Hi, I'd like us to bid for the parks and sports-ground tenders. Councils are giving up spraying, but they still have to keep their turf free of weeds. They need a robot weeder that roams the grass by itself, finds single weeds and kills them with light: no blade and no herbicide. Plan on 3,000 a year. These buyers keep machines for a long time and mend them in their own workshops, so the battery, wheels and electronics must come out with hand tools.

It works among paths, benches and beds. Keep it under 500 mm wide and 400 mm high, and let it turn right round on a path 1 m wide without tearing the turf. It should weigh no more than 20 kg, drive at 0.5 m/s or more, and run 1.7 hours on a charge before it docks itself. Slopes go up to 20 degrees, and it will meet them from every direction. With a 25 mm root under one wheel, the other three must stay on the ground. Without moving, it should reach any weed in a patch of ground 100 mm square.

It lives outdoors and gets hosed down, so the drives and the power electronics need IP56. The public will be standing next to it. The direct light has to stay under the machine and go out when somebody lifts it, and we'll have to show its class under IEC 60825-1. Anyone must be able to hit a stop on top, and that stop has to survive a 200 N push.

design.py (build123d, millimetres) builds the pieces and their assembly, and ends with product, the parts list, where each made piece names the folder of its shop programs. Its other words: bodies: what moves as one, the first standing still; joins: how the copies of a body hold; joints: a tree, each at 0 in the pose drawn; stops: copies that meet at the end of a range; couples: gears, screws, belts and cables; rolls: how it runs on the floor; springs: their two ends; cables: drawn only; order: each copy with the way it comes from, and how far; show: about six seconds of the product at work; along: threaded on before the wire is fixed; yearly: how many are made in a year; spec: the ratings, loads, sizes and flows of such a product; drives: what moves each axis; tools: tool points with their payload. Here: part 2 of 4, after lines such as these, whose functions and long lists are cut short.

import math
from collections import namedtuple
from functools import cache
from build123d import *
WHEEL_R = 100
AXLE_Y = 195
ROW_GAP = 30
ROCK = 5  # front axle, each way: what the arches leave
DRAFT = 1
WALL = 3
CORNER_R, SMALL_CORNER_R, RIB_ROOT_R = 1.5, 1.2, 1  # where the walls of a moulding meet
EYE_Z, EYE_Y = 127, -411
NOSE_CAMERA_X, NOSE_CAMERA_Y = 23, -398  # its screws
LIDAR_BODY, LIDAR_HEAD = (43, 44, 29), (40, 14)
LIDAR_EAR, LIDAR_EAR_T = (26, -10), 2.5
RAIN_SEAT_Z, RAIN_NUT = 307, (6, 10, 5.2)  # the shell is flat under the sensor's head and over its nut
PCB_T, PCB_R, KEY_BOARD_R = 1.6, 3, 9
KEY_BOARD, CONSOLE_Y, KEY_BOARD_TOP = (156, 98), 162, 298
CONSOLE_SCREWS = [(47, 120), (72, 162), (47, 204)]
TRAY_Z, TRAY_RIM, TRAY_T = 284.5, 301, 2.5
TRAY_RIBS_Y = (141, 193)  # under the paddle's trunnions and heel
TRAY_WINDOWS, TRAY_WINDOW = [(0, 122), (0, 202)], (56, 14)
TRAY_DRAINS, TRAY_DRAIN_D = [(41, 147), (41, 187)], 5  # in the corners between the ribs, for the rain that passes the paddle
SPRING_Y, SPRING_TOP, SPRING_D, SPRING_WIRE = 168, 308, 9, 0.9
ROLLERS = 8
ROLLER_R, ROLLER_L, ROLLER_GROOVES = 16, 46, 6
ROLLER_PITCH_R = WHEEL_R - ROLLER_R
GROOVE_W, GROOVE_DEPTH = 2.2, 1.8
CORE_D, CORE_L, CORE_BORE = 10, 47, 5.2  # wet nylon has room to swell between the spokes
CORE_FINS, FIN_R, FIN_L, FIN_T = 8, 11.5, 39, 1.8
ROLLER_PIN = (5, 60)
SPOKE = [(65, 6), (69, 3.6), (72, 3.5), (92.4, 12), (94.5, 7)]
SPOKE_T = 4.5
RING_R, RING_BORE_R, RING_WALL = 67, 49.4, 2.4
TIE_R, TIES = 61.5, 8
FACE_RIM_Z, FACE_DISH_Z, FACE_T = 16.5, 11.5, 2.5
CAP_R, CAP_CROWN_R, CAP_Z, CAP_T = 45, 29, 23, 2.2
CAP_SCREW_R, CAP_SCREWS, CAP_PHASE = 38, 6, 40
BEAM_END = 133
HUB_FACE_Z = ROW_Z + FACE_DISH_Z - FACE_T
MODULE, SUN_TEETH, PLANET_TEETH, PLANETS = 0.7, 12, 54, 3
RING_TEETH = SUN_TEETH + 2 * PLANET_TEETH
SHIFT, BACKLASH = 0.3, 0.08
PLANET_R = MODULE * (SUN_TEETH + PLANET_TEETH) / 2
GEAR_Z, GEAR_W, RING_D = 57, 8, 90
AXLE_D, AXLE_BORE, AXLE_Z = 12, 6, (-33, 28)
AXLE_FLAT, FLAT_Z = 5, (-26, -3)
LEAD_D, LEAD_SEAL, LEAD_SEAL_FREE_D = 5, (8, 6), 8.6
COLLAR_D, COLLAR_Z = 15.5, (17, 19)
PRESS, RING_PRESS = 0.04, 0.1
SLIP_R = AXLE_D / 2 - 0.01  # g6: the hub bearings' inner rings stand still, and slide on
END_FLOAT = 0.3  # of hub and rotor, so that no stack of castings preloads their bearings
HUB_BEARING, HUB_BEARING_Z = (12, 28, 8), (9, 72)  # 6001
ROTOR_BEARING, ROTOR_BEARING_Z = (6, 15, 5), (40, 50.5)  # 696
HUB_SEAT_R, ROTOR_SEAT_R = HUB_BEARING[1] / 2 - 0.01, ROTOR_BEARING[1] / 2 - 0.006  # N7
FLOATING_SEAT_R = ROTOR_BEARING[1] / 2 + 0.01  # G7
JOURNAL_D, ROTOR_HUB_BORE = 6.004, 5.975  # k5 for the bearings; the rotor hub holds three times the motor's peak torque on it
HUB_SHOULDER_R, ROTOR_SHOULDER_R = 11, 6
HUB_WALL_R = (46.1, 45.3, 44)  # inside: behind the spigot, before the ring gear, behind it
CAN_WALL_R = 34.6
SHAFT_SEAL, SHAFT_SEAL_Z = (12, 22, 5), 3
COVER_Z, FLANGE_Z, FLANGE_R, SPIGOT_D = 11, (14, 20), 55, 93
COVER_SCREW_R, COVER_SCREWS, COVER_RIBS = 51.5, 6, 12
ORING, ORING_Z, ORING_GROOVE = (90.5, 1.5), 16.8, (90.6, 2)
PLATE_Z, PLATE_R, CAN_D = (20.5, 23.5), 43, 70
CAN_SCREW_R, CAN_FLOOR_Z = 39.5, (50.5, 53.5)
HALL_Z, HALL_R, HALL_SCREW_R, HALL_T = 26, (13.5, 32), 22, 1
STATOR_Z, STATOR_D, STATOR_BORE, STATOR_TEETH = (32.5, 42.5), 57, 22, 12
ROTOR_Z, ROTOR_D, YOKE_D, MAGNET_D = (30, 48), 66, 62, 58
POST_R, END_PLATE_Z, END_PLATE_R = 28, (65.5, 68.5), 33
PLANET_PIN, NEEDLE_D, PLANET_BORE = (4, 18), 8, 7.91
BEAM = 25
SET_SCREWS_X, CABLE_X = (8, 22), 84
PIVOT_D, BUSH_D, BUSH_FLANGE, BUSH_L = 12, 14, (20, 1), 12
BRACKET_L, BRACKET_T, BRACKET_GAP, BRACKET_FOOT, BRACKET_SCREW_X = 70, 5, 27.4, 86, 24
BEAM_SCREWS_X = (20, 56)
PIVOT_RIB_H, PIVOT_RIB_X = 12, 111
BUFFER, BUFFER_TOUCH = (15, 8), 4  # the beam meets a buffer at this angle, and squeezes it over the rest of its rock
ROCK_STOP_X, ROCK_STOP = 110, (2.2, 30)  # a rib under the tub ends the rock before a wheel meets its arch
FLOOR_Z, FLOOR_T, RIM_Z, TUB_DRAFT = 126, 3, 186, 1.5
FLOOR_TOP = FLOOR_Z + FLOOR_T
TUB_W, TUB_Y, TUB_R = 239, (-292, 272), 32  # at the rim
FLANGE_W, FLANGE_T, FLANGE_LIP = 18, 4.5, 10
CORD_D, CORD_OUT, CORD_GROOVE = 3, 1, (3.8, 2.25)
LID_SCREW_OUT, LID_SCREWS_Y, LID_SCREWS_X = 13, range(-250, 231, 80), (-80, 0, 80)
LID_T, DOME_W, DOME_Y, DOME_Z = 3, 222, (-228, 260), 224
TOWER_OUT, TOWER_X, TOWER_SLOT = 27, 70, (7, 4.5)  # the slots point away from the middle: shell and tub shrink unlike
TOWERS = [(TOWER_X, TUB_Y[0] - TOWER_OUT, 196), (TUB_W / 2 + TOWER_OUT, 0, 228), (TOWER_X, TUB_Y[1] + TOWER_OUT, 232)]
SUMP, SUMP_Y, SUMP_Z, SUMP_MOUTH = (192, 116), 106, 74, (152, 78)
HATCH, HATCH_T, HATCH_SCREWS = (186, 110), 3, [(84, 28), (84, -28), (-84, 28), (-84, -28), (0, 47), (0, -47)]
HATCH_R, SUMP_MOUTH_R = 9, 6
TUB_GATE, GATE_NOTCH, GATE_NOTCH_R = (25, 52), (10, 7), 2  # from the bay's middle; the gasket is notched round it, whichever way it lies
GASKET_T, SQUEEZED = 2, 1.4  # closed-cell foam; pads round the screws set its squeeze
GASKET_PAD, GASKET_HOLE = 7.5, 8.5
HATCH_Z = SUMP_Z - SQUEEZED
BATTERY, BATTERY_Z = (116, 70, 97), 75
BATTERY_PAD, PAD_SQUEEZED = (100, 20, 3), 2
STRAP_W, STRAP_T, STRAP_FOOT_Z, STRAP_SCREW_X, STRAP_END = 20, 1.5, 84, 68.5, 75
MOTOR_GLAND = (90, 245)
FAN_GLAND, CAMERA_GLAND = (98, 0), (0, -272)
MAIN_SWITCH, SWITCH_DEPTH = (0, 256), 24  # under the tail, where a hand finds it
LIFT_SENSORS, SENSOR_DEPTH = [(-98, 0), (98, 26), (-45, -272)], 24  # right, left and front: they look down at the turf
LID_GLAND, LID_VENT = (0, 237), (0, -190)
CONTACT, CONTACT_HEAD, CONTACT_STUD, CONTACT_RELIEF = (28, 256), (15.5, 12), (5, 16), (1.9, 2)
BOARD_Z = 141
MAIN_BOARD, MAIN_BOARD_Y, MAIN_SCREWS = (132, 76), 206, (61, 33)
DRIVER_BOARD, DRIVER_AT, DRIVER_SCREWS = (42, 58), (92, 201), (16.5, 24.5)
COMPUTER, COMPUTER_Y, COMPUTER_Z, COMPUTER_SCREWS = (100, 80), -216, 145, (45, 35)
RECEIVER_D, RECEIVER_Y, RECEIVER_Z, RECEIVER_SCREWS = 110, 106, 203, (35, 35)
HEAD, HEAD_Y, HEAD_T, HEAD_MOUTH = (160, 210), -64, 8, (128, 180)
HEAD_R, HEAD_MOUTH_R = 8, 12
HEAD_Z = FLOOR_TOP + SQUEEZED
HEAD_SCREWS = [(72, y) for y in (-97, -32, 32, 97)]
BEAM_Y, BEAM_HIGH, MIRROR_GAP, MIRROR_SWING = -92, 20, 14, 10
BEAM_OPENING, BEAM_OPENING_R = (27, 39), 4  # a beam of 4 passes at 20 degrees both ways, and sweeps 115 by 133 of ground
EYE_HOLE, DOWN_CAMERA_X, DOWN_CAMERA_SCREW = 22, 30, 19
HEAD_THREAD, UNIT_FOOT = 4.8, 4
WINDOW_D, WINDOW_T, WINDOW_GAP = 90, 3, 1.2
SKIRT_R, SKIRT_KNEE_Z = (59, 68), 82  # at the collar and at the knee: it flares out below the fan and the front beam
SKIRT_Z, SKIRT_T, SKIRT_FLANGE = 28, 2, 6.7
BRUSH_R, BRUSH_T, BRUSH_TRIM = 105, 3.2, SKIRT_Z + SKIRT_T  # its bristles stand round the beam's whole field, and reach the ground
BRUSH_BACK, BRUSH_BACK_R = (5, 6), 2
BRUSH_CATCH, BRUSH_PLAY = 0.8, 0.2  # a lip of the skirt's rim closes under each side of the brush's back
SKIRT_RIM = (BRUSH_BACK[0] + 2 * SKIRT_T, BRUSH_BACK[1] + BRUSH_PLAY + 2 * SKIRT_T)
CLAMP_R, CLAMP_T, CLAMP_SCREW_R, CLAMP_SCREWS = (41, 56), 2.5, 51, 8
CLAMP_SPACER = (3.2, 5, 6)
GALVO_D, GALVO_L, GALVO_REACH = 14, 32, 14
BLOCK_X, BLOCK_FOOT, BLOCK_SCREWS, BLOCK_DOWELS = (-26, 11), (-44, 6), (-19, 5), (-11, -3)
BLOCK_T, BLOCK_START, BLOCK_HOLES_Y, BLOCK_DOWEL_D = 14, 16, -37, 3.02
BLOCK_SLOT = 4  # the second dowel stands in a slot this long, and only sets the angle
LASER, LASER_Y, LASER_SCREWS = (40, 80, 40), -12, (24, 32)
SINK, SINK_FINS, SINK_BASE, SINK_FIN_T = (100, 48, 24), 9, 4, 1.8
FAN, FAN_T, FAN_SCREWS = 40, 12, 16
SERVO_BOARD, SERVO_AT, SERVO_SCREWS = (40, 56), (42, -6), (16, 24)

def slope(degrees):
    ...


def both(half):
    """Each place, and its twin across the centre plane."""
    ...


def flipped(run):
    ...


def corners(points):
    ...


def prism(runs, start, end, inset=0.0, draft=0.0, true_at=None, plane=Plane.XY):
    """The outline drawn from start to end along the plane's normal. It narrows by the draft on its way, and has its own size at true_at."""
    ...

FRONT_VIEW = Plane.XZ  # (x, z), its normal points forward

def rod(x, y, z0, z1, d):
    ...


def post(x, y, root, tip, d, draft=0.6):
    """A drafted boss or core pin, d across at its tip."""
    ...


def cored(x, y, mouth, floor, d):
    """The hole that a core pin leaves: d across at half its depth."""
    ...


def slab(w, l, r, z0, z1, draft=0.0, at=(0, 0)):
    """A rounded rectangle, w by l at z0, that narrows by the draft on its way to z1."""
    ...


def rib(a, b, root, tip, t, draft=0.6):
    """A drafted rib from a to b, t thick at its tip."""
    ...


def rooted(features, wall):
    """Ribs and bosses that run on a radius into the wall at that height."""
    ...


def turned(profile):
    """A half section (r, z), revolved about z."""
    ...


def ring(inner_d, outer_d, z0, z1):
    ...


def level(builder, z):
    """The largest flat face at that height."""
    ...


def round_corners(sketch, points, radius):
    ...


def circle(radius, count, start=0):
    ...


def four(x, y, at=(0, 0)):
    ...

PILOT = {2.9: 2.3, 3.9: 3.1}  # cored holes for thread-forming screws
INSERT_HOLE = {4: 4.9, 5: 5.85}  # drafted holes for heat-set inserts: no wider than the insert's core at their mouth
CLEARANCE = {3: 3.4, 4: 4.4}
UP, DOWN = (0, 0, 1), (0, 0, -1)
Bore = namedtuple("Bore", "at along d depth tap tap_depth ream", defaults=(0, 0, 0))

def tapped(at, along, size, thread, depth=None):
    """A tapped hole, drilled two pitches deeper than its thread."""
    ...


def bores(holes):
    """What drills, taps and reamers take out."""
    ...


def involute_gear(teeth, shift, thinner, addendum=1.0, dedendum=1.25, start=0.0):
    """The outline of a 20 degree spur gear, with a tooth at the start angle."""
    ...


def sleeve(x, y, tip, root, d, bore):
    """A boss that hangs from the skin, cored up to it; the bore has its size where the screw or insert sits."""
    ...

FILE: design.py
def make_console_tray():
    w, l = KEY_BOARD[0] + 9, KEY_BOARD[1] + 9
    floor = TRAY_Z + TRAY_T
    with BuildPart() as tray:
        add(slab(w, l, 12, TRAY_RIM, TRAY_Z, 2, (0, CONSOLE_Y)))
        fillet(tray.faces().sort_by(Axis.Z)[0].edges(), SMALL_CORNER_R + TRAY_T)
        add(slab(w - 2 * TRAY_T, l - 2 * TRAY_T, 12 - TRAY_T, TRAY_RIM, floor, 2, (0, CONSOLE_Y)), mode=Mode.SUBTRACT)
        fillet(level(tray, floor).edges(), SMALL_CORNER_R)
        add([post(x, y, floor, KEY_BOARD_TOP - PCB_T, 7) for x, y in both(CONSOLE_SCREWS)])
        x = CONSOLE_SCREWS[0][0]
        ribs = [((side * x, CONSOLE_SCREWS[0][1]), (side * x, CONSOLE_SCREWS[-1][1])) for side in (1, -1)] + [((-x, y), (x, y)) for y in TRAY_RIBS_Y]
        add([rib(a, b, floor, KEY_BOARD_TOP - PCB_T, 2) for a, b in ribs])  # a slap on the paddle goes through the board into these
        fillet([edge for edge in tray.edges().filter_by(Plane.XY).filter_by_position(Axis.Z, floor - 0.01, floor + 0.01) if edge not in level(tray, floor).outer_wire().edges()], RIB_ROOT_R)
        add(post(0, SPRING_Y, floor, floor + 4, SPRING_D - 2.4) - post(0, SPRING_Y, floor + 4, floor, 3))
        add([cored(x, y, TRAY_RIM, TRAY_Z, 3.4) for x, y in both(CONSOLE_SCREWS)], mode=Mode.SUBTRACT)
        add([slab(*TRAY_WINDOW, 3, TRAY_Z, floor, at=at) for at in TRAY_WINDOWS], mode=Mode.SUBTRACT)
        add([rod(x, y, TRAY_Z, floor, TRAY_DRAIN_D) for x, y in both(TRAY_DRAINS)], mode=Mode.SUBTRACT)
    return tray.part


def make_paddle_spring():
    return ring(SPRING_D - 2 * SPRING_WIRE, SPRING_D, 0, SPRING_TOP - TRAY_Z - TRAY_T)


def board(size, r, holes):
    with BuildPart() as pcb:
        with BuildSketch():
            RectangleRounded(*size, r)
            for x, y, d in holes:
                with Locations((x, y)):
                    Circle(d / 2, mode=Mode.SUBTRACT)
        extrude(amount=PCB_T)
    return pcb.part


KEY_BOARD_HOLES = [(x, y - CONSOLE_Y, 3.2) for x, y in both(CONSOLE_SCREWS)] + [(0, SPRING_Y - CONSOLE_Y, SPRING_D + 3)]


def make_key_board():
    return board(KEY_BOARD, KEY_BOARD_R, KEY_BOARD_HOLES)


# ================================================================ omni wheel
def pin_seats():
    seat = Solid.make_cylinder(ROLLER_PIN[0] / 2, ROLLER_PIN[1] + 0.4, Plane((ROLLER_PITCH_R, -ROLLER_PIN[1] / 2 - 0.2, 0), z_dir=(0, 1, 0)))
    return [seat.rotate(Axis.Z, k * 360 / ROLLERS) for k in range(ROLLERS)]


def star():
    """Eight spokes, with half seats for the roller pins."""
    half = SPOKE + [(93, 0)]
    spoke = prism(corners([(u, -v) for u, v in SPOKE] + half[::-1]), 0, SPOKE_T, draft=1.5)
    with BuildPart() as spokes:
        with PolarLocations(0, ROLLERS, 180 / ROLLERS):
            add(spoke)
        add(pin_seats(), mode=Mode.SUBTRACT)
    return spokes.part


TIE_PHASE = 90 / ROLLERS


def make_carrier_half():
    """Three of these and the wheel face make a wheel. It has twice the holes that it needs, so that it fits both rows."""
    high, lean = ROW_GAP / 2, ROW_GAP / 2 * slope(0.8)
    with BuildPart() as half:
        with BuildSketch(Plane.XZ) as section:
            Polygon((RING_BORE_R, 0), (RING_R, 0), (RING_R - lean, high), (RING_R - RING_WALL + lean, high), (RING_R - RING_WALL, FACE_T),
                    (RING_BORE_R + RING_WALL, FACE_T), (RING_BORE_R + RING_WALL - lean, high), (RING_BORE_R + lean, high), align=None)
            round_corners(section, [(RING_R - RING_WALL, FACE_T), (RING_BORE_R + RING_WALL, FACE_T)], SMALL_CORNER_R)
        revolve(axis=Axis.Z)
        add(star())
        add([post(x, y, FACE_T, high, 8) for x, y in circle(TIE_R, 2 * TIES, TIE_PHASE)])
        add([rib(a, b, FACE_T, high, 6) for a, b in zip(*(circle(r, 2 * TIES, TIE_PHASE) for r in (TIE_R, RING_R - RING_WALL / 2)))])
        add([cored(x, y, high, 0, 4.3) for x, y in circle(TIE_R, 2 * TIES, TIE_PHASE)], mode=Mode.SUBTRACT)
    return half.part


def make_wheel_face():
    floor = FACE_DISH_Z - FACE_T
    with BuildPart() as face:
        with BuildSketch(Plane.XZ):
            Polygon((RING_R, 0), (RING_R - 0.3, FACE_RIM_Z - 1.5), (RING_R - 1.8, FACE_RIM_Z), (60, FACE_RIM_Z), (58.5, FACE_RIM_Z - 1), (56, FACE_DISH_Z + 1), (53, FACE_DISH_Z),
                    (31, FACE_DISH_Z), (31, floor), (48.5, floor), (48.7, 4), (50.4, 4), (50.6, floor), (54, floor), (57.8, floor + 1.5), (60.4, FACE_RIM_Z - FACE_T),
                    (RING_R - RING_WALL - 0.2, FACE_RIM_Z - FACE_T), (RING_R - RING_WALL, 0), align=None)
        revolve(axis=Axis.Z)
        add(star())
        for x, y in circle(TIE_R, TIES, TIE_PHASE):
            add(post(x, y, FACE_RIM_Z - FACE_T, 0, 7.4) & turned([(50, 0), (66, 0), (66, 15), (60, 15), (56, 11), (50, 11)]))
            add(cored(x, y, 0, FACE_RIM_Z - FACE_T - 0.5, PILOT[3.9]), mode=Mode.SUBTRACT)
        add([rod(x, y, floor, FACE_DISH_Z, CLEARANCE[4]) for x, y in circle(CAP_SCREW_R, CAP_SCREWS, CAP_PHASE)], mode=Mode.SUBTRACT)
    return face.part


def make_hub_cap():
    z, top = FACE_DISH_Z, FACE_DISH_Z + CAP_T
    with BuildPart() as cap:
        with BuildSketch(Plane.XZ) as section:
            Polygon((0, CAP_Z), (CAP_CROWN_R - 1, CAP_Z), (CAP_CROWN_R + 0.5, CAP_Z - 1), (CAP_CROWN_R + 3.5, top), (CAP_R - 1, top), (CAP_R, top - 1), (CAP_R, z),
                    (30.8, z), (30.6, z - 2), (29.2, z - 2), (29, top), (CAP_CROWN_R - 1.8, CAP_Z - CAP_T), (0, CAP_Z - CAP_T), align=None)
            round_corners(section, [(CAP_CROWN_R + 3.5, top), (CAP_CROWN_R - 1.8, CAP_Z - CAP_T)], SMALL_CORNER_R)
        revolve(axis=Axis.Z)
        add([rod(x, y, z, top, CLEARANCE[4]) for x, y in circle(CAP_SCREW_R, CAP_SCREWS, CAP_PHASE)], mode=Mode.SUBTRACT)
    return cap.part


CORE_HOLES = [Bore((0, 0, CORE_L / 2), DOWN, CORE_BORE, CORE_L + 1)]


@cache
def make_roller_core(drilled=True):
    """A finned nylon sleeve: it keys the tread and is the roller's bearing."""
    with BuildPart() as core:
        for way in (1, -1):
            add(post(0, 0, 0, way * CORE_L / 2, CORE_D - 0.5))
            with PolarLocations(0, CORE_FINS // 2):
                add(slab(2 * FIN_R, FIN_T, 0, 0, way * FIN_L / 2, 0.6))
        add(bores(CORE_HOLES) if drilled else [cored(0, 0, way * CORE_L / 2, 0, CORE_BORE - 0.5) for way in (1, -1)], mode=Mode.SUBTRACT)
    return core.part


def tread_outline():
    """The barrel lies on the wheel's circle."""
    crown = lambda s: math.sqrt(WHEEL_R**2 - s**2) - ROLLER_PITCH_R
    end, step = ROLLER_L / 2, ROLLER_L / (ROLLER_GROOVES + 1)
    grooves = [(k + 1) * step - end for k in range(ROLLER_GROOVES)]
    starts = [0.8 - end] + [s + GROOVE_W / 2 for s in grooves]
    ends = [s - GROOVE_W / 2 for s in grooves] + [end - 0.8]
    with BuildPart() as barrel:
        with BuildSketch(Plane.XZ):
            with BuildLine():
                for a, b in zip(starts, ends):
                    ThreePointArc(*[(crown(s), s) for s in (a, (a + b) / 2, b)])
                for s, a, b in zip(grooves, ends, starts[1:]):
                    Polyline((crown(a), a), (crown(s) - GROOVE_DEPTH, s - 0.6), (crown(s) - GROOVE_DEPTH, s + 0.6), (crown(b), b))
                Polyline((crown(end - 0.8), end - 0.8), (crown(end) - 0.8, end - 0.3), (0, end + 0.2), (0, -end - 0.2), (crown(end) - 0.8, 0.3 - end), (crown(end - 0.8), 0.8 - end))
            make_face()
        revolve(axis=Axis.Z)
    return barrel.part


def make_roller_tread():
    with BuildPart() as tread:
        add(tread_outline())
        add([make_roller_core(), rod(0, 0, -CORE_L, CORE_L, CORE_BORE + 1)], mode=Mode.SUBTRACT)
    return tread.part


# ================================================================ hub motor, all of it
HUB_POCKET_Z = HUB_BEARING_Z[1] + HUB_BEARING[2]
RING_SEAT_Z = GEAR_Z + GEAR_W + 0.4
HUB_HOLES = [tapped((x, y, FLANGE_Z[0]), UP, 3, 7.1, 8) for x, y in circle(COVER_SCREW_R, COVER_SCREWS)]
HUB_HOLES += [tapped((x, y, HUB_FACE_Z), DOWN, 4, 6.4, 7.6) for x, y in circle(CAP_SCREW_R, CAP_SCREWS, CAP_PHASE)]


def make_hub(drilled=True):
    z0, z1, face, pocket = *FLANGE_Z, HUB_FACE_Z, HUB_SEAT_R
    with BuildPart() as hub:
        with BuildSketch(Plane.XZ):
            Polygon((SPIGOT_D / 2 + 0.6, z0), (FLANGE_R, z0), (FLANGE_R - 0.3, z1), (49.1, z1), (48.1, face - 1.5), (46.6, face), (18, face), (17.5, HUB_POCKET_Z + 4), (0, HUB_POCKET_Z + 4),
                    (0, HUB_POCKET_Z + 1), (HUB_SHOULDER_R, HUB_POCKET_Z + 1), (HUB_SHOULDER_R, HUB_POCKET_Z), (pocket, HUB_POCKET_Z), (pocket, HUB_BEARING_Z[1] + 0.5), (pocket + 0.5, HUB_BEARING_Z[1]),
                    (17.5, HUB_BEARING_Z[1]), (18.5, face - 3), (42.6, face - 3), (43.6, face - 4), (HUB_WALL_R[2], RING_SEAT_Z), (RING_D / 2, RING_SEAT_Z), (RING_D / 2, GEAR_Z - 0.5),
                    (HUB_WALL_R[1], GEAR_Z - 1.5), (HUB_WALL_R[0], z1 + 0.5), (SPIGOT_D / 2, z1), (SPIGOT_D / 2, z0 + 0.6), align=None)
        revolve(axis=Axis.Z)
        with PolarLocations(0, CAP_SCREWS, CAP_PHASE):
            add(post(CAP_SCREW_R, 0, face - 3, RING_SEAT_Z + 0.8, 8, 2))
            add(rib((CAP_SCREW_R, 0), (45, 0), face - 3, RING_SEAT_Z + 2, 3, 2))
        if drilled:
            add(bores(HUB_HOLES), mode=Mode.SUBTRACT)
    return hub.part


COVER_HOLES = [Bore((x, y, COVER_Z), UP, CLEARANCE[3], 3.5) for x, y in circle(COVER_SCREW_R, COVER_SCREWS)]
TUBE_R, CAN_SPIGOT_R = STATOR_BORE / 2 - 0.02, CAN_D / 2 - 0.02
SPIGOT_R, SPIGOT_END = SPIGOT_D / 2 - 0.03, FLANGE_Z[1] - 0.5


def make_hub_cover(drilled=True):
    z0, z1, seal, seat = COVER_Z, FLANGE_Z[0], SHAFT_SEAL[1] / 2, HUB_SEAT_R
    groove_r, a, b, top = ORING_GROOVE[0] / 2, ORING_Z - ORING_GROOVE[1] / 2, ORING_Z + ORING_GROOVE[1] / 2, HUB_BEARING_Z[0] + HUB_BEARING[2]
    with BuildPart() as cover:
        with BuildSketch(Plane.XZ):
            Polygon((seal, SHAFT_SEAL_Z), (16.5, SHAFT_SEAL_Z), (17, z0), (FLANGE_R - 0.2, z0), (FLANGE_R, z1), (SPIGOT_R, z1), (SPIGOT_R, a), (groove_r, a), (groove_r, b), (SPIGOT_R, b),
                    (SPIGOT_R, SPIGOT_END - 0.5), (SPIGOT_R - 0.5, SPIGOT_END), (43.5, SPIGOT_END), (43.1, z1), (17.5, z1), (17.2, top), (seat + 0.5, top), (seat, top - 0.5),
                    (seat, HUB_BEARING_Z[0]), (seal, HUB_BEARING_Z[0]), align=None)
        revolve(axis=Axis.Z)
        fin = prism(corners([(15.5, z0 + 1), (15.5, z0 - 5), (44, z0 - 0.8), (45, z0 + 1)]), -3, 3, plane=Plane.XZ) & rib((15.5, 0), (46, 0), z0 + 1, z0 - 5, 2.2, 2)
        with PolarLocations(0, COVER_RIBS, 180 / COVER_RIBS):
            add(fin)
        if drilled:
            add(bores(COVER_HOLES), mode=Mode.SUBTRACT)
    return cover.part


CAN_SCREWS = circle(CAN_SCREW_R, PLANETS, 180 / PLANETS)
HALL_SCREWS = circle(HALL_SCREW_R, 2, 90)
WIRE_Z = AXLE_Z[1] + 2.2
PLATE_HOLES = [Bore((x, y, PLATE_Z[0]), UP, CLEARANCE[3], 3.5) for x, y in CAN_SCREWS] + [tapped((x, y, HALL_Z), DOWN, 3, 6.6, 7.4) for x, y in HALL_SCREWS]
PLATE_HOLES += [Bore((way * 14, 0, WIRE_Z), (-way, 0, 0), 4, 10) for way in (1, -1)]  # one for the six signal cores, one for the three phases
STATOR_TUBE_Z, FLOATING_FLOOR_Z = ROTOR_BEARING_Z[0] + ROTOR_BEARING[2], ROTOR_BEARING_Z[0] - END_FLOAT


def make_stator_plate(drilled=True):
    z0, z1, seat, spigot, tube = *PLATE_Z, FLOATING_SEAT_R, CAN_SPIGOT_R, TUBE_R
    with BuildPart() as plate:
        with BuildSketch(Plane.XZ):
            Polygon((AXLE_D / 2, COLLAR_Z[1]), (12, COLLAR_Z[1]), (13, z0), (PLATE_R - 0.2, z0), (PLATE_R, z1), (spigot, z1), (spigot, HALL_Z - 0.4), (spigot - 0.4, HALL_Z),
                    (32.6, HALL_Z), (32.4, z1), (12.8, z1), (12.4, STATOR_Z[0]), (tube, STATOR_Z[0]), (tube, STATOR_TUBE_Z - 0.5), (tube - 0.5, STATOR_TUBE_Z),
                    (seat + 0.4, STATOR_TUBE_Z), (seat, STATOR_TUBE_Z - 0.4), (seat, FLOATING_FLOOR_Z), (AXLE_D / 2, FLOATING_FLOOR_Z), align=None)
        revolve(axis=Axis.Z)
        add([post(x, y, z1, HALL_Z, 7, 3) for x, y in HALL_SCREWS])
        if drilled:
            add(bores(PLATE_HOLES), mode=Mode.SUBTRACT)
    return plate.part


PINS, POSTS = circle(PLANET_R, PLANETS), circle(POST_R, PLANETS, 180 / PLANETS)
PIN_BOSS_Z = GEAR_Z - 0.3
CARRIER_HOLES = [Bore((x, y, PIN_BOSS_Z), DOWN, 3.8, 7.5, ream=PLANET_PIN[0] - 0.02) for x, y in PINS]
CARRIER_HOLES += [tapped((x, y, END_PLATE_Z[0]), DOWN, 3, 6.5) for x, y in POSTS] + [tapped((x, y, PLATE_Z[1]), UP, 3, 6.5) for x, y in CAN_SCREWS]


def make_planet_carrier(drilled=True):
    rim, z0, z1, seat = PLATE_Z[1], *CAN_FLOOR_Z, ROTOR_SEAT_R
    lip = z0 + ROTOR_BEARING[2]
    with BuildPart() as can:
        with BuildSketch(Plane.XZ):
            Polygon((CAN_D / 2 + 0.4, rim), (38.2, rim), (37.5, z1 - 1.5), (36, z1), (11, z1), (10.7, lip + 1), (ROTOR_SHOULDER_R, lip + 1), (ROTOR_SHOULDER_R, lip), (seat, lip), (seat, z0 + 0.4), (seat + 0.4, z0),
                    (33.3, z0), (34, z0 - 0.7), (CAN_WALL_R, rim + 3.5), (CAN_D / 2, rim + 3), (CAN_D / 2, rim + 0.4), align=None)
        revolve(axis=Axis.Z)
        add([post(x, y, z1, PIN_BOSS_Z, 9, 2) for x, y in PINS] + [post(x, y, z1, END_PLATE_Z[0], 7.5, 2) for x, y in POSTS])
        add([post(x, y, rim, rim + 10, 6.5, 2) for x, y in CAN_SCREWS])
        if drilled:
            add(bores(CARRIER_HOLES), mode=Mode.SUBTRACT)
    return can.part


STUB_Z = HUB_BEARING_Z[1] - END_FLOAT
END_PLATE_HOLES = [Bore((x, y, END_PLATE_Z[1]), DOWN, 3.8, 4.2, ream=PLANET_PIN[0] + 0.02) for x, y in PINS] + [Bore((x, y, END_PLATE_Z[1]), DOWN, CLEARANCE[3], 3.5) for x, y in POSTS]


def make_end_plate(drilled=True):
    z0, z1, stub = *END_PLATE_Z, SLIP_R
    with BuildPart() as plate:
        with BuildSketch(Plane.XZ):
            Polygon((3.5, z0), (END_PLATE_R, z0), (END_PLATE_R - 0.2, z1), (9, z1), (8, STUB_Z), (stub, STUB_Z), (stub, HUB_POCKET_Z - 0.5), (stub - 0.5, HUB_POCKET_Z),
                    (0, HUB_POCKET_Z), (0, HUB_POCKET_Z - 3), (2.9, HUB_POCKET_Z - 3), align=None)
        revolve(axis=Axis.Z)
        if drilled:
            add(bores(END_PLATE_HOLES), mode=Mode.SUBTRACT)
    return plate.part


def axle_profile():
    z0, z1, r, seat = *AXLE_Z, SLIP_R, (AXLE_D + PRESS) / 2
    return [(r - 0.8, z0), (r, z0 + 0.8), (r, COLLAR_Z[0]), (COLLAR_D / 2, COLLAR_Z[0]), (COLLAR_D / 2, COLLAR_Z[1]), (seat, COLLAR_Z[1]), (seat, z1 - 0.6), (seat - 0.6, z1)]


def make_motor_axle():
    """Its press seat is knurled, and takes the motor's reaction; a seal in its other end grips the lead."""
    with BuildPart() as axle:
        add(turned([(AXLE_BORE / 2, AXLE_Z[0]), *axle_profile(), (AXLE_BORE / 2, AXLE_Z[1])]))
        add(rod(0, 0, AXLE_Z[0], AXLE_Z[0] + LEAD_SEAL[1], LEAD_SEAL[0]), mode=Mode.SUBTRACT)
        with Locations((0, -AXLE_FLAT, sum(FLAT_Z) / 2)):
            Box(AXLE_D, AXLE_D, FLAT_Z[1] - FLAT_Z[0], align=(Align.CENTER, Align.MAX, Align.CENTER), mode=Mode.SUBTRACT)
    return axle.part


SUN_Z = (GEAR_Z - 0.2, GEAR_Z + GEAR_W + 0.2)
SUN_D = MODULE * (SUN_TEETH + 2 + 2 * SHIFT)


def sun_shaft_profile(stock=0.0):
    r, z0, shoulder = JOURNAL_D / 2 + stock, ROTOR_BEARING_Z[0], ROTOR_BEARING_Z[1] + ROTOR_BEARING[2]
    return [(r - 0.4, z0), (r, z0 + 0.4), (r, shoulder), (3.5, shoulder), (3.5, SUN_Z[0])]


def make_sun_shaft():
    with BuildPart() as shaft:
        add(turned([(0, ROTOR_BEARING_Z[0]), *sun_shaft_profile(), (0, SUN_Z[0])]))
        extrude(Plane.XY.offset(SUN_Z[0]) * involute_gear(SUN_TEETH, SHIFT, BACKLASH), SUN_Z[1] - SUN_Z[0], dir=UP)
    return shaft.part


PLANET_HOLES = [Bore((0, 0, GEAR_W), DOWN, 7.7, GEAR_W + 2, ream=PLANET_BORE)]


def make_planet(drilled=True):
    """Its bore is reamed for the needle bearing, which is also shut in between carrier and end plate."""
    with BuildPart() as planet:
        extrude(involute_gear(PLANET_TEETH, -SHIFT, BACKLASH, start=180 / PLANET_TEETH), GEAR_W, dir=UP)
        web = [(GEAR_W - 2.6) / 2, (GEAR_W + 2.6) / 2]
        add([turned([(6.4, z), (15.6, z), (15.4, floor), (6.6, floor)]) for z, floor in zip((0, GEAR_W), web)], mode=Mode.SUBTRACT)
        add(bores(PLANET_HOLES) if drilled else cored(0, 0, GEAR_W, 0, PLANET_BORE - 0.6), mode=Mode.SUBTRACT)
    return planet.part


def ring_gear_bore():
    return involute_gear(RING_TEETH, -SHIFT, -BACKLASH, 1.3, 0.6, 180 / RING_TEETH)


def make_ring_gear():
    with BuildPart() as gear:
        add(rod(0, 0, GEAR_Z, RING_SEAT_Z, RING_D + RING_PRESS))
        extrude(Plane.XY.offset(GEAR_Z) * ring_gear_bore(), GEAR_W + 1, dir=UP, mode=Mode.SUBTRACT)
    return gear.part


def rotor_hub_profile():
    z = ROTOR_Z[1]
    return [(4.3, STATOR_TUBE_Z), (4.3, z - 1.8), (YOKE_D / 2 - 0.42, z - 1.8), (YOKE_D / 2 - 0.02, z - 1.4), (YOKE_D / 2 - 0.02, z), (32, z), (32, z + 1.5), (4.3, z + 1.5), (4.3, ROTOR_BEARING_Z[1])]


def make_rotor_hub():
    return turned([(ROTOR_HUB_BORE / 2, STATOR_TUBE_Z), *rotor_hub_profile(), (ROTOR_HUB_BORE / 2, ROTOR_BEARING_Z[1])])


HALL_HOLES = [(x, y, 3.2) for x, y in HALL_SCREWS] + [(0, 0, 2 * HALL_R[0])]


def make_hall_board():
    with BuildPart() as pcb:
        add(rod(0, 0, 0, HALL_T, 2 * HALL_R[1]))
        add([rod(x, y, 0, HALL_T, d) for x, y, d in HALL_HOLES], mode=Mode.SUBTRACT)
    return pcb.part


def make_stator():
    z0, z1 = STATOR_Z
    with BuildPart() as stator:
        add(ring(STATOR_D - 3, STATOR_D, z0, z1))
        add(ring(STATOR_BORE, STATOR_BORE + 8, z0, z1))
        with Locations((0, 0, (z0 + z1) / 2)):
            with PolarLocations(21, STATOR_TEETH):
                Box(13, 3.5, z1 - z0)
                Box(10.5, 7.5, z1 - z0 + 6)
    return stator.part

def make_rotor():
    with BuildPart() as rotor:
        add(turned([(MAGNET_D / 2, ROTOR_Z[0]), (ROTOR_D / 2, ROTOR_Z[0]), (ROTOR_D / 2, ROTOR_Z[1]), (YOKE_D / 2, ROTOR_Z[1]), (YOKE_D / 2, STATOR_Z[1] + 1), (MAGNET_D / 2, STATOR_Z[1] + 1)]))
    return rotor.part


# ================================================================ axles, all of it
def beam_holes():
    """At each end: the motor axle's seat, two set screws on its flat, and the lead's way out."""
    holes = []
    for side in (1, -1):
        holes.append(Bore((side * BEAM_END, 0, 0), (-side, 0, 0), AXLE_D - 0.2, BEAM_END - CABLE_X + 3, ream=AXLE_D + 0.02))
        holes.append(Bore((side * CABLE_X, 0, -BEAM / 2), UP, 16, BEAM / 2))
        holes += [tapped((side * (BEAM_END - x), 0, -BEAM / 2), UP, 5, 9, 11) for x in SET_SCREWS_X]
    return holes


FRONT_BEAM_HOLES = beam_holes() + [Bore((0, -BEAM / 2, 0), (0, 1, 0), BUSH_D - 0.25, BEAM + 1, ream=BUSH_D)]
REAR_BEAM_HOLES = beam_holes() + [Bore((x, 0, BEAM / 2), DOWN, 5.5, BEAM + 1) for x, in both([(x,) for x in BEAM_SCREWS_X])]


def beam(holes):
    with BuildPart() as bar:
        Box(2 * BEAM_END, BEAM, BEAM)
        add(bores(holes), mode=Mode.SUBTRACT)
    return bar.part


def make_front_beam():
    return beam(FRONT_BEAM_HOLES)


def make_rear_beam():
    return beam(REAR_BEAM_HOLES)


BRACKET_W = BRACKET_GAP + 2 * BRACKET_T
BRACKET_TOP, BRACKET_LOW = FLOOR_Z - WHEEL_R, BRACKET_FOOT - WHEEL_R
BRACKET_SECTION = [(BRACKET_W / 2, BRACKET_LOW), (BRACKET_W / 2, BRACKET_TOP), (-BRACKET_W / 2, BRACKET_TOP), (-BRACKET_W / 2, BRACKET_LOW),
                   (-BRACKET_GAP / 2, BRACKET_LOW), (-BRACKET_GAP / 2, BRACKET_TOP - BRACKET_T), (BRACKET_GAP / 2, BRACKET_TOP - BRACKET_T), (BRACKET_GAP / 2, BRACKET_LOW)]
BRACKET_HOLES = [Bore((0, -BRACKET_W / 2, 0), (0, 1, 0), PIVOT_D - 0.2, BRACKET_W + 1, ream=PIVOT_D)] + [Bore((x, 0, BRACKET_TOP), DOWN, 5.5, BRACKET_T + 1) for x in (BRACKET_SCREW_X, -BRACKET_SCREW_X)]


def make_pivot_bracket():
    with BuildPart() as bracket:
        with BuildSketch(Plane.YZ):
            Polygon(*BRACKET_SECTION, align=None)
        extrude(amount=BRACKET_L / 2, both=True)
        add(bores(BRACKET_HOLES), mode=Mode.SUBTRACT)
    return bracket.part


CLIP_Z, CLIP_GROOVE, PIVOT_PIN_L, PIVOT_HEAD = BRACKET_W + 0.1, (9, 1.3), BRACKET_W + 5, (15.5, 3)  # groove for DIN 6799 size 9
PIVOT_PIN_R = PIVOT_D / 2 - 0.02


def make_pivot_pin():
    r = PIVOT_PIN_R
    with BuildPart() as pin:
        add(turned([(0, -PIVOT_HEAD[1]), (PIVOT_HEAD[0] / 2, -PIVOT_HEAD[1]), (PIVOT_HEAD[0] / 2, 0), (r, 0), (r, PIVOT_PIN_L - 1), (r - 1, PIVOT_PIN_L), (0, PIVOT_PIN_L)]))
        add(ring(CLIP_GROOVE[0], 2 * PIVOT_D, CLIP_Z, CLIP_Z + CLIP_GROOVE[1]), mode=Mode.SUBTRACT)
    return pin.part


BUFFER_EDGE_R = 6.3
BUFFER_X = (FLOOR_Z - BUFFER[1] - WHEEL_R - BEAM / 2 / math.cos(math.radians(BUFFER_TOUCH))) / slope(BUFFER_TOUCH) - BUFFER_EDGE_R
ROCK_STOP_Z = WHEEL_R + BEAM / 2 / math.cos(math.radians(ROCK)) + (ROCK_STOP_X + ROCK_STOP[0] / 2) * slope(ROCK)


# ================================================================ tub, lid and battery bay, all of it
def rim(out, z0, z1, draft=0.0):
    """The tub's outline, that far outside its wall at the rim."""
    return slab(TUB_W + 2 * out, TUB_Y[1] - TUB_Y[0] + 2 * out, TUB_R + out, z0, z1, draft, (0, sum(TUB_Y) / 2))


def tub_block(depth):
    with BuildPart() as block:
        add(rim(-depth, RIM_Z, FLOOR_Z + depth, TUB_DRAFT))
        fillet(block.faces().sort_by(Axis.Z)[0].edges(), CORNER_R + WALL - depth)
        add(slab(SUMP[0] - 2 * depth, SUMP[1] - 2 * depth, 12 - depth, FLOOR_Z + depth, SUMP_Z + depth, TUB_DRAFT, (0, SUMP_Y)))
        fillet(level(block, FLOOR_Z + depth).inner_wires()[0].edges(), CORNER_R + depth)
        fillet(block.faces().sort_by(Axis.Z)[0].edges(), CORNER_R)
    return block.part


def flange_channel():
    """The room under the flange, between its lip and the tub's wall."""
    with BuildPart() as channel:
        add(rim(FLANGE_W - 2.4, RIM_Z - FLANGE_LIP, RIM_Z - FLANGE_T, DRAFT))
        add(tub_block(0), mode=Mode.SUBTRACT)
        fillet(channel.faces().sort_by(Axis.Z)[-1].edges(), CORNER_R)
    return channel.part


LID_SCREWS = both([(TUB_W / 2 + LID_SCREW_OUT, y) for y in LID_SCREWS_Y]) + [(x, y) for x in LID_SCREWS_X for y in (TUB_Y[0] - LID_SCREW_OUT, TUB_Y[1] + LID_SCREW_OUT)]
WHEELS = [(1, -1), (-1, -1), (1, 1), (-1, 1)]  # side and end: front left, front right, rear left, rear right
DRIVERS = [(side * DRIVER_AT[0], end * DRIVER_AT[1]) for side, end in WHEELS]
BOARD_SCREWS = four(*MAIN_SCREWS, (0, MAIN_BOARD_Y)) + [p for at in DRIVERS for p in four(*DRIVER_SCREWS, at)]
FLOOR_GLANDS = [(side * MOTOR_GLAND[0], end * MOTOR_GLAND[1]) for side, end in WHEELS] + [FAN_GLAND, CAMERA_GLAND]
FLOOR_FITTINGS = FLOOR_GLANDS + [MAIN_SWITCH, *LIFT_SENSORS]
HEAD_BOLTS = [(x, HEAD_Y + y) for x, y in both(HEAD_SCREWS)]
HATCH_BOLTS = [(x, SUMP_Y + y) for x, y in HATCH_SCREWS]
BEAM_BOLTS = both([(x, AXLE_Y) for x in BEAM_SCREWS_X])
BRACKET_BOLTS = both([(BRACKET_SCREW_X, -AXLE_Y)])
BUFFERS = both([(BUFFER_X, -AXLE_Y)])
BEAM_TOP = WHEEL_R + BEAM / 2


def tower_block(x, y, top, depth):
    """A hollow post for the shell: its screw goes in from below."""
    return post(x, y, RIM_Z - FLANGE_LIP - 1, top - depth, 15.5 - 2 * depth, DRAFT)


def make_tub():
    inner = TUB_W / 2 - WALL - 1
    with BuildPart() as tub:
        add(tub_block(0))
        # flange, with an outer wall, screw bosses and ears
        add(rim(FLANGE_W, RIM_Z, RIM_Z - FLANGE_LIP, DRAFT))
        add(flange_channel(), mode=Mode.SUBTRACT)
        add([post(x, y, RIM_Z - FLANGE_T, RIM_Z - 14, 8) for x, y in LID_SCREWS])
        add([slab(26, 26, 8, RIM_Z, RIM_Z - FLANGE_T, DRAFT, (x, y)) for x, y, _ in both(TOWERS)])
        add([tower_block(*t, 0).split(Plane.XY.offset(RIM_Z - 1)) for t in both(TOWERS)])
        add([tub_block(WALL), *(tower_block(*t, WALL) for t in both(TOWERS))], mode=Mode.SUBTRACT)
        add(rim(CORD_OUT + CORD_GROOVE[0] / 2, RIM_Z, RIM_Z - CORD_GROOVE[1]) - rim(CORD_OUT - CORD_GROOVE[0] / 2, RIM_Z, RIM_Z - CORD_GROOVE[1]), mode=Mode.SUBTRACT)
        # inside: ribs, and bosses for boards, pivot and hatch
        ribs = [((x, HEAD_Y - 101), (x, HEAD_Y + 50)) for x in (88, -88)] + [BUFFERS]
        ribs += [((side * 88, y), (side * inner, y)) for side in (1, -1) for y in (-140, -80, -20)]
        inside = [rib(a, b, FLOOR_TOP, FLOOR_TOP + 8, 2) for a, b in ribs]
        inside += [rib((x, TUB_Y[0] + WALL + 1), (x, HEAD_Y - HEAD[1] / 2 - 2), FLOOR_TOP, FLOOR_TOP + PIVOT_RIB_H, 2) for x, _ in BRACKET_BOLTS]
        inside += [post(x, y, FLOOR_TOP, FLOOR_Z + 15, 12) for x, y in BRACKET_BOLTS] + [post(x, y, FLOOR_TOP, FLOOR_Z + 13, 10) for x, y in BUFFERS]
        add(rooted(inside, FLOOR_TOP))
        add([post(x, y, FLOOR_TOP, BOARD_Z, 6.5) for x, y in BOARD_SCREWS] + [post(x, y, FLOOR_TOP, COMPUTER_Z, 6.5) for x, y in four(*COMPUTER_SCREWS, (0, COMPUTER_Y))])
        add([post(x, y, SUMP_Z + WALL, SUMP_Z + 13, 10) for x, y in HATCH_BOLTS] + [post(x, y, FLOOR_TOP, HEAD_Z, GASKET_PAD) for x, y in HEAD_BOLTS])
        # underneath: bosses for the head, a rib at each side of the pivot bracket, the front beam's stops, and the rear beam's saddle
        under = [post(x, y, FLOOR_Z, HEAD_Z - 13, 10) for x, y in HEAD_BOLTS] + [post(x, y, FLOOR_Z, BEAM_TOP, 12.5) for x, y in BEAM_BOLTS]
        under += [rib((-PIVOT_RIB_X, y), (PIVOT_RIB_X, y), FLOOR_Z, FLOOR_Z - PIVOT_RIB_H, 2.2) for y in (-AXLE_Y - BRACKET_W / 2 - 2.3, -AXLE_Y + BRACKET_W / 2 + 2.3)]
        under += [rib((x, -AXLE_Y - ROCK_STOP[1] / 2), (x, -AXLE_Y + ROCK_STOP[1] / 2), FLOOR_Z, ROCK_STOP_Z, ROCK_STOP[0]) for x in (ROCK_STOP_X, -ROCK_STOP_X)]
        under += [rib((-70, y), (70, y), FLOOR_Z, BEAM_TOP - 6, 2.2) for y in (AXLE_Y - BEAM / 2 - 1.5, AXLE_Y + BEAM / 2 + 1.5)]
        under += [rib((x, AXLE_Y - BEAM / 2 - 1), (x, AXLE_Y + BEAM / 2 + 1), FLOOR_Z, BEAM_TOP, 2.2) for x, _ in BEAM_BOLTS]
        add(rooted(under, FLOOR_Z))
        # openings and cored holes
        holes = [slab(*HEAD_MOUTH, HEAD_MOUTH_R, FLOOR_Z, FLOOR_TOP, at=(0, HEAD_Y)), slab(*SUMP_MOUTH, SUMP_MOUTH_R, SUMP_Z, SUMP_Z + WALL, at=(0, SUMP_Y))]
        holes += [rod(x, y, FLOOR_Z, FLOOR_TOP, 12.3) for x, y in FLOOR_FITTINGS] + [rod(x, y, FLOOR_Z, FLOOR_TOP, 5.2) for x, y in both([CONTACT])]
        holes += [slab(*TOWER_SLOT[::-1 if y else 1], 2.2, z - WALL, z, at=(x, y)) for x, y, z in both(TOWERS)] + [cored(x, y, RIM_Z, RIM_Z - 12, PILOT[3.9]) for x, y in LID_SCREWS]
        holes += [cored(x, y, COMPUTER_Z, FLOOR_TOP, PILOT[2.9]) for x, y in BOARD_SCREWS + four(*COMPUTER_SCREWS, (0, COMPUTER_Y))]
        holes += [cored(x, y, FLOOR_Z, FLOOR_Z + 12.5, INSERT_HOLE[5]) for x, y in BRACKET_BOLTS] + [cored(x, y, BEAM_TOP, FLOOR_Z, INSERT_HOLE[5]) for x, y in BEAM_BOLTS]
        holes += [cored(x, y, z, z + way * 9.5, INSERT_HOLE[4]) for places, z, way in ((HATCH_BOLTS, SUMP_Z, 1), (HEAD_BOLTS, HEAD_Z, -1), (BUFFERS, FLOOR_Z, 1)) for x, y in places]
        add(holes, mode=Mode.SUBTRACT)
    return tub.part


def dome(depth):
    with BuildPart() as block:
        add(slab(DOME_W - 2 * depth, DOME_Y[1] - DOME_Y[0] - 2 * depth, 30 - depth, RIM_Z, DOME_Z - depth, 6, (0, sum(DOME_Y) / 2)))
        fillet(block.faces().sort_by(Axis.Z)[-1].edges(), 10 - depth)
    return block.part


def make_lid():
    top = DOME_Z - LID_T
    with BuildPart() as lid:
        add(rim(FLANGE_W - 0.5, RIM_Z, RIM_Z + LID_T, 2))
        add(dome(0))
        fillet(level(lid, RIM_Z + LID_T).inner_wires()[0].edges(), CORNER_R)
        add(dome(LID_T), mode=Mode.SUBTRACT)
        add(rim(-WALL - 0.3, RIM_Z, RIM_Z - 4, 4) - rim(-WALL - 2.3, RIM_Z - 4, RIM_Z, DRAFT))  # it pilots in the tub
        fillet(min(lid.faces().filter_by(Plane.XY).group_by(Axis.Z)[1], key=lambda face: face.outer_wire().length).outer_wire().edges(), CORNER_R)
        add([rib((-100, y), (100, y), top, top - 6, 1.8) for y in (-150, -40, 30, 180)])
        add([sleeve(x, y, RECEIVER_Z + PCB_T, top, 6.5, PILOT[2.9]) for x, y in four(*RECEIVER_SCREWS, (0, RECEIVER_Y))])
        add([rod(x, y, RIM_Z, RIM_Z + LID_T, 4.3) for x, y in LID_SCREWS] + [rod(x, y, top, DOME_Z, 12.3) for x, y in (LID_GLAND, LID_VENT)], mode=Mode.SUBTRACT)
    return lid.part


def make_lid_seal():
    with BuildPart() as cord:
        path = rim(CORD_OUT, 0, 1).faces().sort_by(Axis.Z)[0].outer_wire()
        with BuildSketch(Plane(path @ 0, z_dir=path % 0)):
            Circle(CORD_D / 2)
        sweep(path=path)
    return cord.part


def make_battery_hatch():
    cradle = (BATTERY[0] + 1, BATTERY[1] + 1)
    with BuildPart() as hatch:
        add(slab(*HATCH, HATCH_R, HATCH_Z, HATCH_Z - HATCH_T, 2))
        add(slab(cradle[0] + 4.4, cradle[1] + 4.4, 4, HATCH_Z, BATTERY_Z + 5, DRAFT) - slab(*cradle, 2, BATTERY_Z + 5, HATCH_Z, DRAFT))
        add([rib((x, -cradle[1] / 2), (x, cradle[1] / 2), HATCH_Z, BATTERY_Z, 2) for x in (-45, -15, 15, 45)])
        add([post(x, 0, HATCH_Z, STRAP_FOOT_Z, 8) - cored(x, 0, STRAP_FOOT_Z, HATCH_Z, PILOT[3.9]) for x in (STRAP_SCREW_X, -STRAP_SCREW_X)])
        add([post(x, y, HATCH_Z, SUMP_Z, GASKET_PAD) for x, y in HATCH_SCREWS])
        add([cored(x, y, SUMP_Z, HATCH_Z - HATCH_T, 4.5) for x, y in HATCH_SCREWS], mode=Mode.SUBTRACT)
    return hatch.part


BATTERY_TOP = BATTERY_Z + BATTERY[2]
STRAP_LEG_X, STRAP_TOP = BATTERY[0] / 2 + 0.5, BATTERY_TOP + PAD_SQUEEZED


def make_battery_strap():
    t, x, foot, top = STRAP_T, STRAP_LEG_X, STRAP_FOOT_Z, STRAP_TOP
    half = [(STRAP_END, foot), (STRAP_END, foot + t), (x + t, foot + t), (x + t, top + t)], [(x, top), (x, foot)]
    with BuildPart() as strap:
        with BuildSketch(Plane.XZ) as section:
            Polygon(*half[0], *flipped(half[0]), *flipped(half[1]), *half[1], align=None)
            for radius, bends in ((t, [(x + t, foot + t), (x, top)]), (2 * t, [(x + t, top + t), (x, foot)])):
                fillet([v for v in section.vertices() if any(math.dist((abs(v.X), v.Y), p) < 0.01 for p in bends)], radius)
        extrude(amount=STRAP_W / 2, both=True)
        add([rod(x, 0, foot, foot + t, CLEARANCE[4]) for x in (STRAP_SCREW_X, -STRAP_SCREW_X)], mode=Mode.SUBTRACT)
    return strap.part


def gasket(size, r, mouth, mouth_r, screws):
    with BuildPart() as sheet:
        with BuildSketch():
            RectangleRounded(*size, r)
            RectangleRounded(*mouth, mouth_r, mode=Mode.SUBTRACT)
            with Locations(*screws):
                Circle(GASKET_HOLE / 2, mode=Mode.SUBTRACT)
        extrude(amount=GASKET_T)
    return sheet.part


def make_hatch_gasket():
    with BuildPart() as sheet:
        add(gasket(HATCH, HATCH_R, SUMP_MOUTH, SUMP_MOUTH_R, HATCH_SCREWS))
        add([slab(GATE_NOTCH[0], 2 * GATE_NOTCH[1], GATE_NOTCH_R, 0, GASKET_T, at=at) for at in four(TUB_GATE[0], HATCH[1] / 2)], mode=Mode.SUBTRACT)
    return sheet.part


def make_head_gasket():
    return gasket(HEAD, HEAD_R, HEAD_MOUTH, HEAD_MOUTH_R, both(HEAD_SCREWS))


def make_charging_contact():
    r, high, (d, length), (neck, relief) = CONTACT_HEAD[0] / 2, CONTACT_HEAD[1], CONTACT_STUD, CONTACT_RELIEF
    return turned([(0, -high), (r - 2, -high), (r, 2 - high), (r, 0), (neck, 0), (neck, relief), (d / 2, relief), (d / 2, length - 0.6), (neck, length), (0, length)])


MAIN_BOARD_HOLES = [(x, y, 3.2) for x, y in four(*MAIN_SCREWS)]
DRIVER_BOARD_HOLES = [(x, y, 3.2) for x, y in four(*DRIVER_SCREWS)]


def make_main_board():
    return board(MAIN_BOARD, PCB_R, MAIN_BOARD_HOLES)


def make_driver_board():
    return board(DRIVER_BOARD, PCB_R, DRIVER_BOARD_HOLES)


# ================================================================ treatment head, all of it
CLAMP_BOLTS = [(x, BEAM_Y + y) for x, y in circle(CLAMP_SCREW_R, CLAMP_SCREWS)]
BLOCK_BOLTS = [(x, BEAM_Y + BLOCK_HOLES_Y) for x in BLOCK_SCREWS]
BLOCK_PINS = [(x, BEAM_Y + BLOCK_HOLES_Y) for x in BLOCK_DOWELS]
LASER_BOLTS = four(*LASER_SCREWS, (-MIRROR_GAP, LASER_Y))
SERVO_BOLTS = four(*SERVO_SCREWS, SERVO_AT)
DOWN_CAMERA_BOLTS = [(DOWN_CAMERA_X, BEAM_Y + y) for y in (DOWN_CAMERA_SCREW, -DOWN_CAMERA_SCREW)]
FAN_BOLTS = four(FAN_SCREWS, FAN_SCREWS)
# The plate is a wall of the sealed room: all its tapped and reamed holes are blind
HEAD_HOLES = [tapped((x, y, HEAD_T), DOWN, 3, HEAD_THREAD) for x, y in LASER_BOLTS + SERVO_BOLTS + DOWN_CAMERA_BOLTS + BLOCK_BOLTS]
HEAD_HOLES += [tapped((x, y, 0), UP, 3, HEAD_THREAD) for x, y in CLAMP_BOLTS + FAN_BOLTS] + [Bore((x, y, HEAD_T), DOWN, 2.8, 5.8, ream=2.98) for x, y in BLOCK_PINS]
HEAD_HOLES += [Bore((x, y, HEAD_T), DOWN, 4.5, HEAD_T + 1) for x, y in HEAD_BOLTS]


def make_optical_plate():
    with BuildPart() as plate:
        add(slab(*HEAD, HEAD_R, 0, HEAD_T, at=(0, HEAD_Y)))
        add([slab(*BEAM_OPENING, BEAM_OPENING_R, 0, HEAD_T, at=(0, BEAM_Y)), rod(DOWN_CAMERA_X, BEAM_Y, 0, HEAD_T, EYE_HOLE)], mode=Mode.SUBTRACT)
        add(bores(HEAD_HOLES), mode=Mode.SUBTRACT)
    return plate.part


ARM_Z = BEAM_HIGH + BLOCK_START
BLOCK_TOP = ARM_Z + BLOCK_T
BLOCK_SECTION = [(BLOCK_FOOT[0], 0), (-BLOCK_START, 0), (-BLOCK_START, ARM_Z), (12, ARM_Z), (12, BLOCK_TOP), (-BLOCK_START - BLOCK_T, BLOCK_TOP),
                 (-BLOCK_START - BLOCK_T, BLOCK_FOOT[1]), BLOCK_FOOT]
GALVO_SEAT = GALVO_D + 0.02
BLOCK_SET_SCREWS = [((BLOCK_X[0], 0, ARM_Z + BLOCK_T / 2), (1, 0, 0), -MIRROR_GAP - GALVO_D / 2 - BLOCK_X[0]), ((BLOCK_X[1], -BLOCK_START - BLOCK_T / 2, BEAM_HIGH), (-1, 0, 0), BLOCK_X[1] - GALVO_D / 2)]
BLOCK_HOLES = [tapped(at, along, 3, wall + 1.5) for at, along, wall in BLOCK_SET_SCREWS]


def make_galvo_block():
    with BuildPart() as block:
        with BuildSketch(Plane.YZ.offset(BLOCK_X[0])):
            Polygon(*BLOCK_SECTION, align=None)
        extrude(amount=BLOCK_X[1] - BLOCK_X[0], dir=(1, 0, 0))
        add(rod(-MIRROR_GAP, 0, ARM_Z, BLOCK_TOP, GALVO_SEAT), mode=Mode.SUBTRACT)
        add(FRONT_VIEW * rod(0, BEAM_HIGH, BLOCK_START, BLOCK_START + BLOCK_T, GALVO_SEAT), mode=Mode.SUBTRACT)
        add([rod(x, BLOCK_HOLES_Y, 0, BLOCK_FOOT[1], d) for xs, d in ((BLOCK_SCREWS, CLEARANCE[3]), (BLOCK_DOWELS[:1], BLOCK_DOWEL_D)) for x in xs], mode=Mode.SUBTRACT)
        with BuildSketch():
            with Locations((BLOCK_DOWELS[1], BLOCK_HOLES_Y)):
                SlotOverall(BLOCK_SLOT, BLOCK_DOWEL_D)
        extrude(amount=BLOCK_FOOT[1], mode=Mode.SUBTRACT)
        add(bores(BLOCK_HOLES), mode=Mode.SUBTRACT)
    return block.part


def sink_section():
    """Fins hang from the base; the fan's screws pass between them."""
    pitch, points = (SINK[1] - SINK_FIN_T) / (SINK_FINS - 1), []
    for y in ((k - (SINK_FINS - 1) / 2) * pitch for k in range(SINK_FINS)):
        if abs(abs(y) - FAN_SCREWS) > 3:
            points += [(y - SINK_FIN_T / 2, -SINK_BASE), (y - SINK_FIN_T / 2, -SINK[2]), (y + SINK_FIN_T / 2, -SINK[2]), (y + SINK_FIN_T / 2, -SINK_BASE)]
    return [(round(y, 2), z) for y, z in points[1:-1]] + [(SINK[1] / 2, 0), (-SINK[1] / 2, 0)]


SINK_HOLES = [Bore((x, y, 0), DOWN, CLEARANCE[3], SINK_BASE + 1) for x, y in FAN_BOLTS]


def make_heat_sink():
    with BuildPart() as sink:
        with BuildSketch(Plane.YZ):
            Polygon(*sink_section(), align=None)
        extrude(amount=SINK[0] / 2, both=True)
        add(bores(SINK_HOLES), mode=Mode.SUBTRACT)
    return sink.part


def make_skirt():
    """Its collar carries the window, and is squeezed between clamp ring and plate as far as the spacers let it. Its rim carries the brush."""
    r0, r1, knee, low, seat = *SKIRT_R, SKIRT_KNEE_Z - HEAD_Z, SKIRT_Z - HEAD_Z, -WINDOW_GAP - WINDOW_T
    inner, outer, top = BRUSH_R - SKIRT_RIM[0] / 2, BRUSH_R + SKIRT_RIM[0] / 2, low + SKIRT_RIM[1]
    mouth = BRUSH_BACK[0] - 2 * BRUSH_CATCH
    outside = [(r1, knee), (inner + SKIRT_T, top), (outer, top)]
    inside = [(inner, top - SKIRT_T / 2), (r1 - SKIRT_T, knee - SKIRT_T / 2)]
    with BuildPart() as skirt:
        with BuildSketch(Plane.XZ) as section:
            Polygon((WINDOW_D / 2 + 0.1, 0), (r0, 0), *outside, (outer, low), (inner, low), *inside,
                    (r0 - SKIRT_T + 0.7, -SKIRT_FLANGE), (CLAMP_R[0], -SKIRT_FLANGE), (CLAMP_R[0], seat), (WINDOW_D / 2 + 0.05, seat), align=None)
            # groove for a strip brush's back of 5 x 6, and the mouth between its lips
            with Locations((BRUSH_R, low + SKIRT_T)):
                Rectangle(BRUSH_BACK[0], BRUSH_BACK[1] + BRUSH_PLAY, align=(Align.CENTER, Align.MIN), mode=Mode.SUBTRACT)
                Rectangle(mouth, SKIRT_T, align=(Align.CENTER, Align.MAX), mode=Mode.SUBTRACT)
            round_corners(section, outside + inside + [(BRUSH_R + x, top - SKIRT_T) for x in (BRUSH_BACK[0] / 2, -BRUSH_BACK[0] / 2)], BRUSH_BACK_R)
            round_corners(section, [(r, low) for r in (inner, BRUSH_R - mouth / 2, BRUSH_R + mouth / 2, outer)], SMALL_CORNER_R)
        revolve(axis=Axis.Z)
        add([rod(x, y, -SKIRT_FLANGE, 0, CLAMP_SPACER[1] + 0.2) for x, y in circle(CLAMP_SCREW_R, CLAMP_SCREWS)], mode=Mode.SUBTRACT)
    return skirt.part


WINDOW_GASKET = (2 * CLAMP_R[0] + 1, WINDOW_D, 1.5)


def make_window_gasket():
    return ring(*WINDOW_GASKET[:2], 0, WINDOW_GASKET[2])


def make_clamp_ring():
    with BuildPart() as clamp:
        add(ring(2 * CLAMP_R[0], 2 * CLAMP_R[1], 0, CLAMP_T))
        add([rod(x, y, 0, CLAMP_T, CLEARANCE[3]) for x, y in circle(CLAMP_SCREW_R, CLAMP_SCREWS)], mode=Mode.SUBTRACT)
    return clamp.part


# ================================================================ bought units
def make_lidar():
    w, l, high = LIDAR_BODY
    with BuildPart() as lidar:
        add(slab(w, l, 5, 0, high))
        chamfer(lidar.faces().sort_by(Axis.Z)[-1].edges(), 1.5)
        r, top = LIDAR_HEAD[0] / 2, high + LIDAR_HEAD[1]
        add(turned([(0, high), (r - 1.5, high), (r - 1.5, top - 6), (r, top - 5.5), (r, top - 1.5), (r - 1.5, top), (0, top)]))
        add(slab(2 * LIDAR_EAR[0] + 8, 8, 3.9, 0, LIDAR_EAR_T, at=(0, LIDAR_EAR[1])))
        add(slab(12, 4, 1, 2, high - 3, at=(-12, -l / 2 - 1)))  # the plug's housing
        add([rod(x, y, 0, LIDAR_EAR_T, 3.2) for x, y in both([LIDAR_EAR])], mode=Mode.SUBTRACT)
    return lidar.part


def make_nose_camera():
    """Its flange lies on z = 0, and it looks along z."""
    front = NOSE_CAMERA_Y - EYE_Y - 3
    with BuildPart() as camera:
        add(slab(2 * NOSE_CAMERA_X + 8, 10, 4, -2, 0))
        add(slab(28, 30, 6, -10, front))
        add(turned([(0, front), (8, front), (8, front + 7), (7, front + 8), (5.5, front + 8), (5, front + 6.5), (0, front + 7.5)]))  # M12 lens
        add([rod(x, 0, -2, 0, 3.2) for x in (NOSE_CAMERA_X, -NOSE_CAMERA_X)], mode=Mode.SUBTRACT)
    return camera.part


def make_down_camera():
    with BuildPart() as camera:
        add(slab(10, 2 * DOWN_CAMERA_SCREW + 8, 4, 0, UNIT_FOOT))
        add(slab(26, 28, 4, 0, 22))
        add(turned([(0, -6), (6, -6), (6, -4), (7.5, -4), (7.5, -6), (10.5, -6), (10.5, 0), (0, 0)]))  # lens and light ring
        add([rod(0, y, 0, UNIT_FOOT, 3.2) for y in (DOWN_CAMERA_SCREW, -DOWN_CAMERA_SCREW)], mode=Mode.SUBTRACT)
    return camera.part


def make_rain_sensor():
    with BuildPart() as sensor:
        add(slab(18, 8, 3.9, 0, 1.2))
        add([rod(0, 0, -12, 0, RAIN_NUT[0]), rod(4.5, 0, 0, 2.2, 3), rod(-4.5, 0, 0, 2.2, 3)])
    return sensor.part
